**Straight adapter: metal-gasket face seal port to plain 1/4 in tube**

**Who needs it**
- Builders and service crews of process gas panels, who join plain tube to valves, regulators and flow controllers.
- They want a tube end made up on site, without welding or flaring the tube.

**Use**
- Neither port nor tube can turn during fitting.
- Once undone, the port side must part sideways, without pulling the line along.
- Helium testing of the port joint in place.
- Ordinary inch spanners; no grease or polymer.
- The port joint is remade often, each time with a new gasket.

**Must fit**
- Male 1/4 in face seal port, 9/16-18 UNF, needing 7.4 mm of thread.
- Nickel gasket 11.9 x 5.6 x 0.7 mm, sealed by a bead 0.4 mm high on a 7.85 mm circle. The female thread's mouth lies 12.7 ±0.5 mm ahead of the bead. Tightening: 1/8 turn.
- Annealed stainless tube to ASTM A269: 6.35 mm (at most 6.48), wall 0.89 mm, up to 200 HV. To suit existing cutting tables, it stops 15 to 15.5 mm inside the adapter's outer face before tightening.

**Targets**
- Nitrogen, argon, helium and hydrogen at 300 bar, room temperature; burst at least four times that.
- Vacuum to 1e-7 mbar, with bake-out at 250 °C under vacuum.
- Port joint leak below 1e-8 std cm³/s helium.
- Pressure loss at most 0.1 bar with 100 standard l/min of nitrogen at 3 bar absolute.
- As delivered: at most 65 mm long, within a 25 mm circle, at most 70 g.

**Business**
- 3,000 a year.
- Works cost up to 40 dollars, tested and bagged.
- Processes and suppliers are open.

The designer's answer:

**What the brief turns into**

I size for 350 bar, to leave room above the 300 asked for. Two thrusts follow:
- Tube, at its largest: 35 MPa x π/4 x 6.48² = 1.15 kN, pushing it out.
- Port, over the bead circle: 35 MPa x π/4 x 7.85² = 1.7 kN, plus the squeeze on the gasket.

Neither neighbour may turn, so each end needs its own rotating nut around a core that a spanner holds still.

**Decisions**

1. **One rigid core, with no screwed joint in the middle.** The alternative is a gland with a tube stub, pushed into a tube union. The second tube end would add 17.4 mm, from the hexagon to the face of its nut. That makes 75 mm against a limit of 65, with one more mechanical seal. It loses.

2. **The core is two pieces, welded.** The port nut must pull on a flange at one end and stay captive in front of the hexagon at the other. In a one-piece core, the nut's inner lip would have to pass the hexagon's corners, about 14.5 mm. The flange can be only 12.65 mm, because it enters through the 9/16-18 thread, whose minor diameter is about 12.76 mm. The lip would then have nothing to pull on. So the nut goes over the gland's tail first, and the gland is then welded to the body.

3. **A square butt weld, without a spigot.** A spigot would align the parts but leave a crevice that traps gas under vacuum. A fixture aligns them instead. Both ends are bored 5.4 mm for 1 mm, then taper at 15° to the passage. This thins the wall at the seam to 1.65 mm for one pass, and keeps the root 0.4 mm a side clear of the passage.

4. **A 4.6 mm passage.** 100 standard l/min at 3 bar absolute is about 0.60 l/s, or 36 m/s in this bore. Two velocity heads are 2 x ½ x 3.45 x 36² = 4.5 kPa, or 0.045 bar. A 3.5 mm bore would give three times that, 0.13 bar, and fail.

5. **A port nut that draws right back.** Slid forward, its lip meets the flange and its mouth is 12.7 mm ahead of the bead. Slid back 12.3 mm, its mouth is 0.4 mm ahead. The used gasket is about 0.52 mm thick (0.70 less 0.18 for 1/8 turn), so the port clears the mouth by 0.12 mm. To get this travel in a short adapter, the lip has to pass over the weld. It is therefore chamfered 1.45 mm behind, and the weld sits in a hollow turned on the core, 8.7 mm across under a 9.1 mm lip.

6. **A 19.05 mm hexagon for the port nut.** A 22.2 mm bar would measure about 25.5 mm across corners and break the 25 mm circle. This one measures 21.9, and still leaves 2.4 mm over the thread at the flats. A 2.7 mm hole in one flat lies over the gasket for the helium test, and the full thread runs up to it.

7. **Two ferrules on the tube.** A single ferrule would have to seal and bite with the same edge. With two, the front ferrule's nose closes between the body's 20° cone and the tube and makes the seal, while the back ferrule's nose is cammed inward to grip. The front ferrule tapers at 14°, so it meets the cone at its nose first. The back ferrule has a barrel wall of 0.55 mm, which can close on the tube.

8. **Tube nut travel.** The joint is made 1 1/4 turns past finger tight: 1.25 x 1.27 = 1.6 mm. The gap to the body hexagon starts at 4.4 mm, so 2.8 remains. The socket is 8 mm deep, which stops the tube 15.2 mm from the nut's outer face.

9. **Three sizes of hexagon bar.** Cutting every hexagon from 19.05 mm bar would simplify buying. But it adds about 1.2 cm³ to the body and 1.4 cm³ to the tube nut, some 20 g, which takes 60 g to 80. The body is therefore 12.7 mm across flats and the tube nut 14.29.

10. **Steel throughout.** Body and gland are 316L, whose low carbon suits the weld. Nuts and ferrules are 316, so all six pieces expand alike in the bake. The ferrules are cold drawn, harder than annealed tube. A carburised skin would grip harder, but it adds an outside process, and the cost aim decides against it. Stainless threads gall and grease is barred, so both nuts are silver plated inside, outside the gas.

**Making 3,000 a year**

Forging dies would not pay: every thread, cone and sealing face would still need turning. All six pieces are turned from bar.

- Body: drawn hexagon. Thread, seat, socket and passage are cut in one chucking, so they run true. A 9.4 mm neck gives the thread tool its run-out. The passage is electropolished.
- Gland: round bar. The bead is cut last in one pass, polished and never gripped; then the piece is electropolished.
- Nuts: drawn hexagon, threaded, tumbled, then silver plated about 5 µm thick inside with the outside masked. The test hole is cross-drilled in a jig.
- Front ferrule: mouth, bore and taper in one chucking; tumbled and passivated.
- Back ferrule: turned nose out, so the gripping edge is faced and bored. It is passivated but not tumbled, which would round that edge.

No finished parts are bought in. The user supplies gasket and tube.

**Assembly, ruled by the captive nut**

1. Clean all pieces.
2. Slide the plated port nut over the gland's tail, mouth toward the bead. It cannot go on later.
3. Butt gland and body in a rotating fixture, hold the nut forward, fill the bore with argon and TIG weld without filler.
4. Gauge, rinse and dry the bore; proof and helium test the weld. No acid bath follows, as it would strip the silver.
5. Put in the front ferrule, then the back ferrule, noses toward the body.
6. Run the tube nut on finger tight; bag with the port nut forward to guard the bead.

**Check against the brief**

- Port and gasket: met. Bead on 7.85 mm, 12.7 mm below the mouth; 11.5 mm of thread against 7.4.
- Tube stop: 15.2 mm at nominal sizes, only 0.2 mm above the lower limit. The tolerances of socket, seat, ferrules and nut must be added up before release.
- Largest tube, 6.48 mm: it enters the 6.5 mm bores, but plating takes half the 0.02 mm clearance in the nut, which must be bored larger to suit.
- Frequent remaking: not shown; wear of the silver is to be tested over repeated fittings.
- Fitting without turning port or tube: met.
- Parting sideways: to be tested. At nominal sizes the port clears the mouth by only 0.12 mm, and the weld's shrinkage eats into that. The nut must lose 0.3 mm at its mouth, which the ±0.5 mm allows, to give 0.42 mm; the lengths must still be held closely. Its bead must also spring out of a dent about 0.09 mm deep in the used gasket.
- Helium access: met.
- Ordinary spanners: met, 1/2, 9/16 and 3/4 in.
- No grease or polymer: met.
- Burst, 1,200 bar: the core's metal meets it. Its thinnest pressure wall is where the front ferrule seals, up to 6.9 mm across under the thread. Taking the neck's 9.4 mm as the outside, and 485 MPa as the strength of 316L, 485 MPa x ln(9.4 / 6.9) = 150 MPa, or 1,500 bar. The tube must also hold 120 MPa x 33 mm² = 4.0 kN, and the port nut 120 MPa x 48.4 mm² = 5.8 kN plus the gasket squeeze, so both complete joints are to be tested.
- 300 bar service: the core meets it under pressure alone. At the same wall, 2 x 30 MPa x 9.4² / (9.4² - 6.9²) = 130 MPa, against 170 MPa yield. The ferrules' wedging adds to this; the made-up joints are to be tested.
- Leak rate, vacuum and bake-out: to be tested.
- Pressure loss: met by calculation, 0.045 bar.
- Size: met, 58.1 mm long and 21.9 mm across corners.
- Mass: met, 60 g.
- Cost: not costed; turning, plating, welding and testing must be priced against the 40 dollars before release. Bar stock and bar-hard ferrules serve it.

**Trade-offs I accept**

- Finger tight, only 3.7 threads of the tube nut engage. Pulled up, about 4.8 do.
- With the port nut back, the bead is still 0.4 mm inside the mouth. It can be inspected, but a gasket retainer that loads from the side will not go on.
- On tube with a much heavier wall than specified, the front ferrule may spread to the nut's bore and make the nut drag.
- A scratched bead scraps the whole adapter, since the gland is welded in.

design.py (build123d, millimetres) builds the pieces and their assembly, and ends with product, the parts list, where each made piece names the folder of its shop programs. Its other words: bodies: what moves as one, the first standing still; joins: how the copies of a body hold; joints: a tree, each at 0 in the pose drawn; after: joints that move first; stops: copies that meet at the end of a range; order: each copy with the way it comes from, and how far; show: about six seconds of the product at work; stands: false if it is held, hung or bolted down; comes_out: pulls right out; part_of: the larger machine; yearly: how many are made in a year; spec: the ratings, loads, sizes and flows of such a product.

FILE: design.py
"""Welded adapter: 1/4 in female metal gasket face seal to a twin-ferrule end for 1/4 in tube."""

from math import radians, tan

from build123d import *


def run(large_d, small_d, angle):
    """Length of a cone between two diameters, at an angle to the axis."""
    return (large_d - small_d) / 2 / tan(radians(angle))


STEM_D = 8.9  # neck of a face seal 1/4 gland
BORE = 4.6  # gas passage
TUBE_BORE = 6.5  # slips over 1/4 in tube to ASTM A269 (6.35, at most 6.48)
EDGE = 0.2
CORNER_R = 0.4  # of drawn hexagon bar
HEX_ANGLE = 60  # chamfers of the hexagons, to the axis
THREAD_CHAMFER = 0.3  # mouths of the nuts, beyond the major diameter

# Weld ends of body and gland: a square butt in one plane, at the waist of the weld
WELD_D, WELD_LENGTH, TOE_LENGTH = 8.7, 2.2, 0.5  # the weld's hollow is turned on the two ends
WELD_BORE, WELD_LAND, WELD_TAPER = 5.4, 1, 15  # thins the wall for one pass and keeps the root clear of the passage
WELD_BORE_DEPTH = WELD_LAND + run(WELD_BORE, BORE, WELD_TAPER)

# Body; z = 0 at the mouth of the ferrule seat
TUBE_THREAD_D, TUBE_PITCH = 11.11, 1.27  # 7/16-20 UNF
NECK_D, NECK_Z, NECK_R = 9.4, 8.4, 0.5
RUNOUT_ANGLE, RUNOUT_R = 30, 1.5
BODY_AF, BODY_FACE_D, HEX_Z, HEX_LENGTH = 12.7, 12, 10.2, 6.8  # 1/2 in spanner
SEAT_D, SEAT_ANGLE = 8.4, 20
TUBE_SOCKET_DEPTH = 8  # the tube enters 15.2 from the face of the finger-tight nut
THREAD_START = run(TUBE_THREAD_D, NECK_D, 45)
THREAD_END = NECK_Z - run(TUBE_THREAD_D, NECK_D, RUNOUT_ANGLE)
HEX_END = HEX_Z + HEX_LENGTH
BODY_LENGTH = HEX_END + WELD_LENGTH
WELD_RISE = (BODY_FACE_D - WELD_D) / 2
WELD_R = (WELD_RISE**2 + WELD_LENGTH**2) / (2 * WELD_RISE)  # runs out level at the seam

# Ferrules; z = 0 at the back
FERRULE_TEMPER = "cold drawn to ASTM A276 condition B"  # harder than annealed tube, and still swages
TIP_D = 6.9  # both noses
FRONT_D, FRONT_LENGTH, FRONT_ANGLE = 9, 4.8, 14  # wedges in the seat after 3/4 turn
CAM_D, CAM_ANGLE = 8.2, 50  # the front ferrule's mouth, which closes the back ferrule's nose
BACK_D, BACK_LENGTH, BACK_FLANGE = 9.5, 2.6, 1  # the nut's bore centres the loose ferrule by its flange
LEAD_D, LEAD_ANGLE = 7.1, 25  # leads the tube into the back ferrule
BARREL_D, BACK_ANGLE = 7.6, 40  # thin enough to close on the tube like a collet
DRIVE_D, DRIVE_ANGLE = 7.5, 75  # the cone by which the nut drives the back ferrule

# Tube nut; z = 0 at the nose
NUT_AF, NUT_LENGTH = 14.29, 13  # 9/16 in spanner
NOSE_D, NOSE_LENGTH, NOSE_CHAMFER = 13.5, 3.1, 0.6
NUT_BORE, NUT_WALL, NUT_THREAD_LENGTH = 9.9, 2.4, 7.8
NUT_ROLL = 3  # its flats against the body's, finger tight

# Gland, face seal 1/4; z = 0 at the tail
GLAND_LENGTH, ROOT_R = 19, 0.4
FLANGE_D, FLANGE_LENGTH = 12.65, 2
HEAD_D, HEAD_LENGTH = 11.4, 4.8  # from the flange's back to the bead's tip
BEAD_D, BEAD_HEIGHT, BEAD_WIDTH = 7.85, 0.4, 1.6
FLARE_D, FLARE_ANGLE = 5.6, 45  # opens the passage to the gasket's bore
FLANGE_Z = GLAND_LENGTH - HEAD_LENGTH
FACE_Z = GLAND_LENGTH - BEAD_HEIGHT

# Swivel nut, face seal 1/4 female; z = 0 at the collar
SWIVEL_AF, SWIVEL_LENGTH = 19.05, 21.6
COLLAR_D, COLLAR_LENGTH, COLLAR_CHAMFER, COLLAR_R = 18.4, 2.9, 0.6, 0.5
PORT_D, PORT_Z = 2.7, 8.7  # leak test port, over the gasket
SEAL_THREAD_D, SEAL_PITCH, SEAL_THREAD_LENGTH = 14.29, 1.411, 11.5  # 9/16-18 UNF, full thread up to the test port
SWIVEL_BORE, LIP_BORE = 12.9, 9.1
BEAD_DEPTH = 12.7  # from the mouth to the bead
LIP_LENGTH = SWIVEL_LENGTH - BEAD_DEPTH - HEAD_LENGTH
LIP_CHAMFER = (BODY_FACE_D - LIP_BORE) / 2  # passes over the weld, so that the nut draws back clear of the male end

# Places along the axis: the ferrules touch their cones, the swivel nut's lip touches the flange
AXIS_HEIGHT = SWIVEL_AF / 2
FRONT_X = run(SEAT_D, TIP_D, SEAT_ANGLE) - FRONT_LENGTH
BACK_X = FRONT_X + run(CAM_D, TIP_D, CAM_ANGLE) - BACK_LENGTH
NUT_X = BACK_X - NUT_WALL
GLAND_X = BODY_LENGTH
SWIVEL_X = GLAND_X + FLANGE_Z - LIP_LENGTH
SWIVEL_TRAVEL = SWIVEL_X - HEX_END  # until the collar meets the body's hexagon

ON_END = (Align.CENTER, Align.CENTER, Align.MIN)


def hexagon(af, face_d, start, end):
    """Drawn hexagon bar, chamfered down to face_d at both ends."""
    drop = run(2 * af, face_d, HEX_ANGLE)
    with BuildPart() as bar:
        with BuildSketch(Plane.XY.offset(start)) as section:
            RegularPolygon(af / 2, 6, major_radius=False)
            fillet(section.vertices(), CORNER_R)
        extrude(amount=end - start)
        with BuildSketch(Plane.XZ):
            Polygon((face_d / 2, start), (af, start), (af, start + drop), align=None)
            Polygon((face_d / 2, end), (af, end - drop), (af, end), align=None)
        revolve(axis=Axis.Z, mode=Mode.SUBTRACT)
    return bar.part


def rim(piece, d, z):
    """The round edge of that diameter at that height."""
    return piece.edges().filter_by(GeomType.CIRCLE).filter_by(lambda e: abs(2 * e.radius - d) + abs(e.arc_center.Z - z) < 0.001)


def weld_bore():
    """The counterbore of a weld end, from the seam at z = 0."""
    with BuildPart() as room:
        with BuildSketch(Plane.XZ):
            Polygon((0, 0), (WELD_BORE / 2, 0), (WELD_BORE / 2, WELD_LAND), (BORE / 2, WELD_BORE_DEPTH), (0, WELD_BORE_DEPTH), align=None)
        revolve(axis=Axis.Z)
    return room.part


def make_body():
    with BuildPart() as body:
        add(hexagon(BODY_AF, BODY_FACE_D, HEX_Z, HEX_END))
        with BuildSketch(Plane.XZ):  # thread and neck
            Polygon((0, 0), (NECK_D / 2, 0), (TUBE_THREAD_D / 2, THREAD_START), (TUBE_THREAD_D / 2, THREAD_END),
                    (NECK_D / 2, NECK_Z), (NECK_D / 2, HEX_Z), (0, HEX_Z), align=None)
        revolve(axis=Axis.Z)
        fillet(rim(body, NECK_D, HEX_Z), NECK_R)
        fillet(rim(body, NECK_D, NECK_Z), RUNOUT_R)
        with BuildSketch(Plane.XZ):  # weld end
            with BuildLine():
                arc = RadiusArc((BODY_FACE_D / 2, HEX_END), (WELD_D / 2, BODY_LENGTH), WELD_R)
                Polyline(arc @ 1, (0, BODY_LENGTH), (0, HEX_END), arc @ 0)
            make_face()
        revolve(axis=Axis.Z)
        Hole(BORE / 2)
        with Locations(Rot(180, 0, 0)):  # tube socket and ferrule seat
            CounterSinkHole(TUBE_BORE / 2, SEAT_D / 2, TUBE_SOCKET_DEPTH, 2 * SEAT_ANGLE)
        with Locations(Location((0, 0, BODY_LENGTH), (180, 0, 0))):
            add(weld_bore(), mode=Mode.SUBTRACT)
    return body.part


def make_gland():
    with BuildPart() as gland:
        Cone(WELD_D / 2, STEM_D / 2, TOE_LENGTH, align=ON_END)
        with Locations((0, 0, TOE_LENGTH)):
            Cylinder(STEM_D / 2, FLANGE_Z - TOE_LENGTH, align=ON_END)
        with Locations((0, 0, FLANGE_Z)):
            Cylinder(FLANGE_D / 2, FLANGE_LENGTH, align=ON_END)
            Cylinder(HEAD_D / 2, FACE_Z - FLANGE_Z, align=ON_END)
        with BuildSketch(Plane.XZ):  # sealing bead
            with BuildLine():
                arc = ThreePointArc(((BEAD_D - BEAD_WIDTH) / 2, FACE_Z), (BEAD_D / 2, GLAND_LENGTH), ((BEAD_D + BEAD_WIDTH) / 2, FACE_Z))
                Line(arc @ 1, arc @ 0)
            make_face()
        revolve(axis=Axis.Z)
        with Locations((0, 0, FACE_Z)):
            CounterSinkHole(BORE / 2, FLARE_D / 2, counter_sink_angle=2 * FLARE_ANGLE)
        add(weld_bore(), mode=Mode.SUBTRACT)
        chamfer(rim(gland, HEAD_D, FACE_Z), EDGE)
        chamfer(rim(gland, FLANGE_D, FLANGE_Z) + rim(gland, FLANGE_D, FLANGE_Z + FLANGE_LENGTH), EDGE)
        fillet(rim(gland, STEM_D, FLANGE_Z), ROOT_R)
    return gland.part


def make_swivel_nut():
    with BuildPart() as nut:
        add(hexagon(SWIVEL_AF, COLLAR_D, COLLAR_LENGTH, SWIVEL_LENGTH))
        Cylinder(COLLAR_D / 2, COLLAR_LENGTH, align=ON_END)
        chamfer(rim(nut, COLLAR_D, 0), COLLAR_CHAMFER)
        fillet(rim(nut, COLLAR_D, COLLAR_LENGTH), COLLAR_R)
        Hole(LIP_BORE / 2)
        with Locations((0, 0, SWIVEL_LENGTH)):
            Hole(SWIVEL_BORE / 2, SWIVEL_LENGTH - LIP_LENGTH)
            Hole(SEAL_THREAD_D / 2, SEAL_THREAD_LENGTH)
        chamfer(rim(nut, SEAL_THREAD_D, SWIVEL_LENGTH), THREAD_CHAMFER)
        chamfer(rim(nut, LIP_BORE, 0), LIP_CHAMFER)
        chamfer(rim(nut, LIP_BORE, LIP_LENGTH), ROOT_R)  # clears the radius under the gland's flange
        with Locations(Location((0, SWIVEL_AF / 2, PORT_Z), (-90, 0, 0))):
            Hole(PORT_D / 2, SWIVEL_AF / 2)
    return nut.part


def make_tube_nut():
    with BuildPart() as nut:
        add(hexagon(NUT_AF, NOSE_D, NOSE_LENGTH, NUT_LENGTH))
        Cylinder(NOSE_D / 2, NOSE_LENGTH, align=ON_END)
        chamfer(rim(nut, NOSE_D, 0), NOSE_CHAMFER)
        with BuildSketch(Plane.XZ):  # ferrule chamber and drive shoulder
            Polygon((0, NUT_WALL), (DRIVE_D / 2, NUT_WALL), (NUT_BORE / 2, NUT_WALL + run(NUT_BORE, DRIVE_D, DRIVE_ANGLE)),
                    (NUT_BORE / 2, NUT_LENGTH), (0, NUT_LENGTH), align=None)
        revolve(axis=Axis.Z, mode=Mode.SUBTRACT)
        Hole(TUBE_BORE / 2)
        with Locations((0, 0, NUT_LENGTH)):
            Hole(TUBE_THREAD_D / 2, NUT_THREAD_LENGTH)
        chamfer(rim(nut, TUBE_THREAD_D, NUT_LENGTH), THREAD_CHAMFER)
        chamfer(rim(nut, TUBE_BORE, 0), EDGE)
    return nut.part


def make_front_ferrule():
    with BuildPart() as ferrule:
        with BuildSketch(Plane.XZ):
            Polygon((0, 0), (FRONT_D / 2, 0), (FRONT_D / 2, FRONT_LENGTH - run(FRONT_D, TIP_D, FRONT_ANGLE)),
                    (TIP_D / 2, FRONT_LENGTH), (0, FRONT_LENGTH), align=None)
        revolve(axis=Axis.Z)
        with Locations(Rot(180, 0, 0)):
            CounterSinkHole(TUBE_BORE / 2, CAM_D / 2, counter_sink_angle=2 * CAM_ANGLE)
    return ferrule.part


def make_back_ferrule():
    with BuildPart() as ferrule:
        with BuildSketch(Plane.XZ):
            Polygon((0, 0), (DRIVE_D / 2, 0), (BACK_D / 2, run(BACK_D, DRIVE_D, DRIVE_ANGLE)), (BACK_D / 2, BACK_FLANGE),
                    (BARREL_D / 2, BACK_FLANGE), (BARREL_D / 2, BACK_LENGTH - run(BARREL_D, TIP_D, BACK_ANGLE)),
                    (TIP_D / 2, BACK_LENGTH), (0, BACK_LENGTH), align=None)
        revolve(axis=Axis.Z)
        with Locations(Rot(180, 0, 0)):
            CounterSinkHole(TUBE_BORE / 2, LEAD_D / 2, counter_sink_angle=2 * LEAD_ANGLE)
    return ferrule.part


def on_axis(x):
    return (x, 0, AXIS_HEIGHT)


if __name__ == "__main__":
    assembly = Compound(children=[
        Location(on_axis(0), (0, 90, 90)) * make_body(),  # Body-1
        Location(on_axis(GLAND_X), (0, 90, 90)) * make_gland(),  # Gland-1
        Location(on_axis(SWIVEL_X), (0, 90, 90)) * make_swivel_nut(),  # Swivel nut-1
        Location(on_axis(FRONT_X), (0, 90, 90)) * make_front_ferrule(),  # Front ferrule-1
        Location(on_axis(BACK_X), (0, 90, 90)) * make_back_ferrule(),  # Back ferrule-1
        Location(on_axis(NUT_X), (0, 90, 90 + NUT_ROLL)) * make_tube_nut(),  # Tube nut-1
    ])

WORKING_BAR = 350  # at room temperature
NUT_OFF, BACK_OUT, FRONT_OUT = -12 * 360, -5, -3  # nut and ferrules come right off the body

product = {
    "name": "Face seal to tube adapter, 1/4 in",
    "yearly": 3000,
    "part_of": "process gas line",
    "stands": False,  # the port and the tube carry it
    "pieces": {
        "Body": {"folder": "body", "material": "stainless steel 316L", "finish": "stainless steel",
                 "threads": [{"male": True, "d": TUBE_THREAD_D, "pitch": TUBE_PITCH, "from": [0, 0, THREAD_START], "to": [0, 0, THREAD_END]}]},
        "Gland": {"folder": "gland", "material": "stainless steel 316L", "finish": "polished stainless steel"},
        # Both nuts are plated inside only, threads and thrust faces included
        "Swivel nut": {"folder": "swivel_nut", "material": "stainless steel 316", "finish": "stainless steel", "inside": "silver",
                       "threads": [{"male": False, "d": SEAL_THREAD_D, "pitch": SEAL_PITCH,
                                    "from": [0, 0, SWIVEL_LENGTH - SEAL_THREAD_LENGTH], "to": [0, 0, SWIVEL_LENGTH]}]},
        "Front ferrule": {"folder": "front_ferrule", "material": "stainless steel 316", "finish": "stainless steel"},
        "Back ferrule": {"folder": "back_ferrule", "material": "stainless steel 316", "finish": "stainless steel"},
        "Tube nut": {"folder": "tube_nut", "material": "stainless steel 316", "finish": "stainless steel", "inside": "silver",
                     "threads": [{"male": False, "d": TUBE_THREAD_D, "pitch": TUBE_PITCH,
                                  "from": [0, 0, NUT_LENGTH - NUT_THREAD_LENGTH], "to": [0, 0, NUT_LENGTH]}]},
    },
    "bodies": {"fitting": ["Body-1", "Gland-1"], "swivel nut": ["Swivel nut-1"], "tube nut": ["Tube nut-1"],
               "front ferrule": ["Front ferrule-1"], "back ferrule": ["Back ferrule-1"]},
    # Held in line in a rotating fixture: TIG without filler, right through the wall, with argon in the bore until it is cold.
    # Then the bore is gauged, rinsed and dried, and the weld is proof and helium tested
    "joins": [["Gland-1", "Body-1", "weld"]],
    "joints": [
        # In use it screws about 5 turns onto the port, and 1/8 more into the gasket; neither is part of the adapter
        {"name": "swivel", "type": "turn-slide", "on": "fitting", "moves": "swivel nut", "at": on_axis(SWIVEL_X), "axis": [1, 0, 0],
         "range": [-SWIVEL_TRAVEL, 0]},
        {"name": "tighten", "type": "screw", "on": "fitting", "moves": "tube nut", "at": on_axis(0), "axis": [1, 0, 0],
         "pitch": TUBE_PITCH, "range": [NUT_OFF, 0], "comes_out": True},
        # The loose ferrules can also turn
        {"name": "back", "type": "slide", "on": "fitting", "moves": "back ferrule", "at": on_axis(BACK_X), "axis": [1, 0, 0],
         "range": [BACK_OUT, 0], "after": {"tighten": NUT_OFF}, "comes_out": True},
        {"name": "front", "type": "slide", "on": "fitting", "moves": "front ferrule", "at": on_axis(FRONT_X), "axis": [1, 0, 0],
         "range": [FRONT_OUT, 0], "after": {"tighten": NUT_OFF, "back": BACK_OUT}, "comes_out": True},
    ],
    "stops": [
        {"joint": "swivel.slide", "at": 0, "between": ["Swivel nut-1", "Gland-1"]},
        {"joint": "swivel.slide", "at": -SWIVEL_TRAVEL, "between": ["Swivel nut-1", "Body-1"]},
        {"joint": "tighten", "at": 0, "between": ["Tube nut-1", "Back ferrule-1"]},  # stops fingers, not a spanner
    ],
    "order": [
        {"put": ["Body-1"]},
        {"group": "stem", "steps": [{"put": ["Swivel nut-1"]}, {"put": ["Gland-1"], "from": [1, 0, 0], "travel": 35}]},
        {"put": ["@stem"], "from": [1, 0, 0], "travel": 5},
        {"put": ["Front ferrule-1"], "from": [-1, 0, 0], "travel": 8},
        {"put": ["Back ferrule-1"], "from": [-1, 0, 0], "travel": 14},
        {"put": ["Tube nut-1"], "from": [-1, 0, 0], "travel": 32},
    ],
    "show": [
        {"move": {"swivel.slide": -SWIVEL_TRAVEL, "tighten": NUT_OFF}, "seconds": 1.5},
        {"move": {"back": BACK_OUT, "front": FRONT_OUT}, "seconds": 0.6},
        {"move": {"swivel.slide": 0, "swivel.turn": 720}, "seconds": 1.8},
        {"move": {"back": 0, "front": 0}, "seconds": 0.6},
        {"move": {"tighten": 0}, "seconds": 2},
    ],
    "spec": {
        "mates": [["Swivel nut-1", "face seal 1/4 female"], ["Body-1", "twin-ferrule port 6.35", on_axis(0), [-1, 0, 0]]],
        # The range is the metal's: the working pressure falls with heat, and a nickel gasket ends at 315 C
        "vacuum": ["Body-1", "Gland-1"], "mbar": 1e-8, "bar": WORKING_BAR, "range_c": [-54, 538],
        "wetted": ["Body-1", "Gland-1", "Front ferrule-1"], "meets": ["N2", "Ar", "He", "H2"],
        "loads": [{"in": "Body-1", "bar": WORKING_BAR}, {"in": "Gland-1", "bar": WORKING_BAR}],
        "flows": [{"of": "nitrogen", "bar": WORKING_BAR, "in": on_axis(TUBE_SOCKET_DEPTH - 1), "out": on_axis(GLAND_X + FACE_Z - 1), "bore": 4.4}],
        "size": [58, None, None], "grams": 60,
    },
}
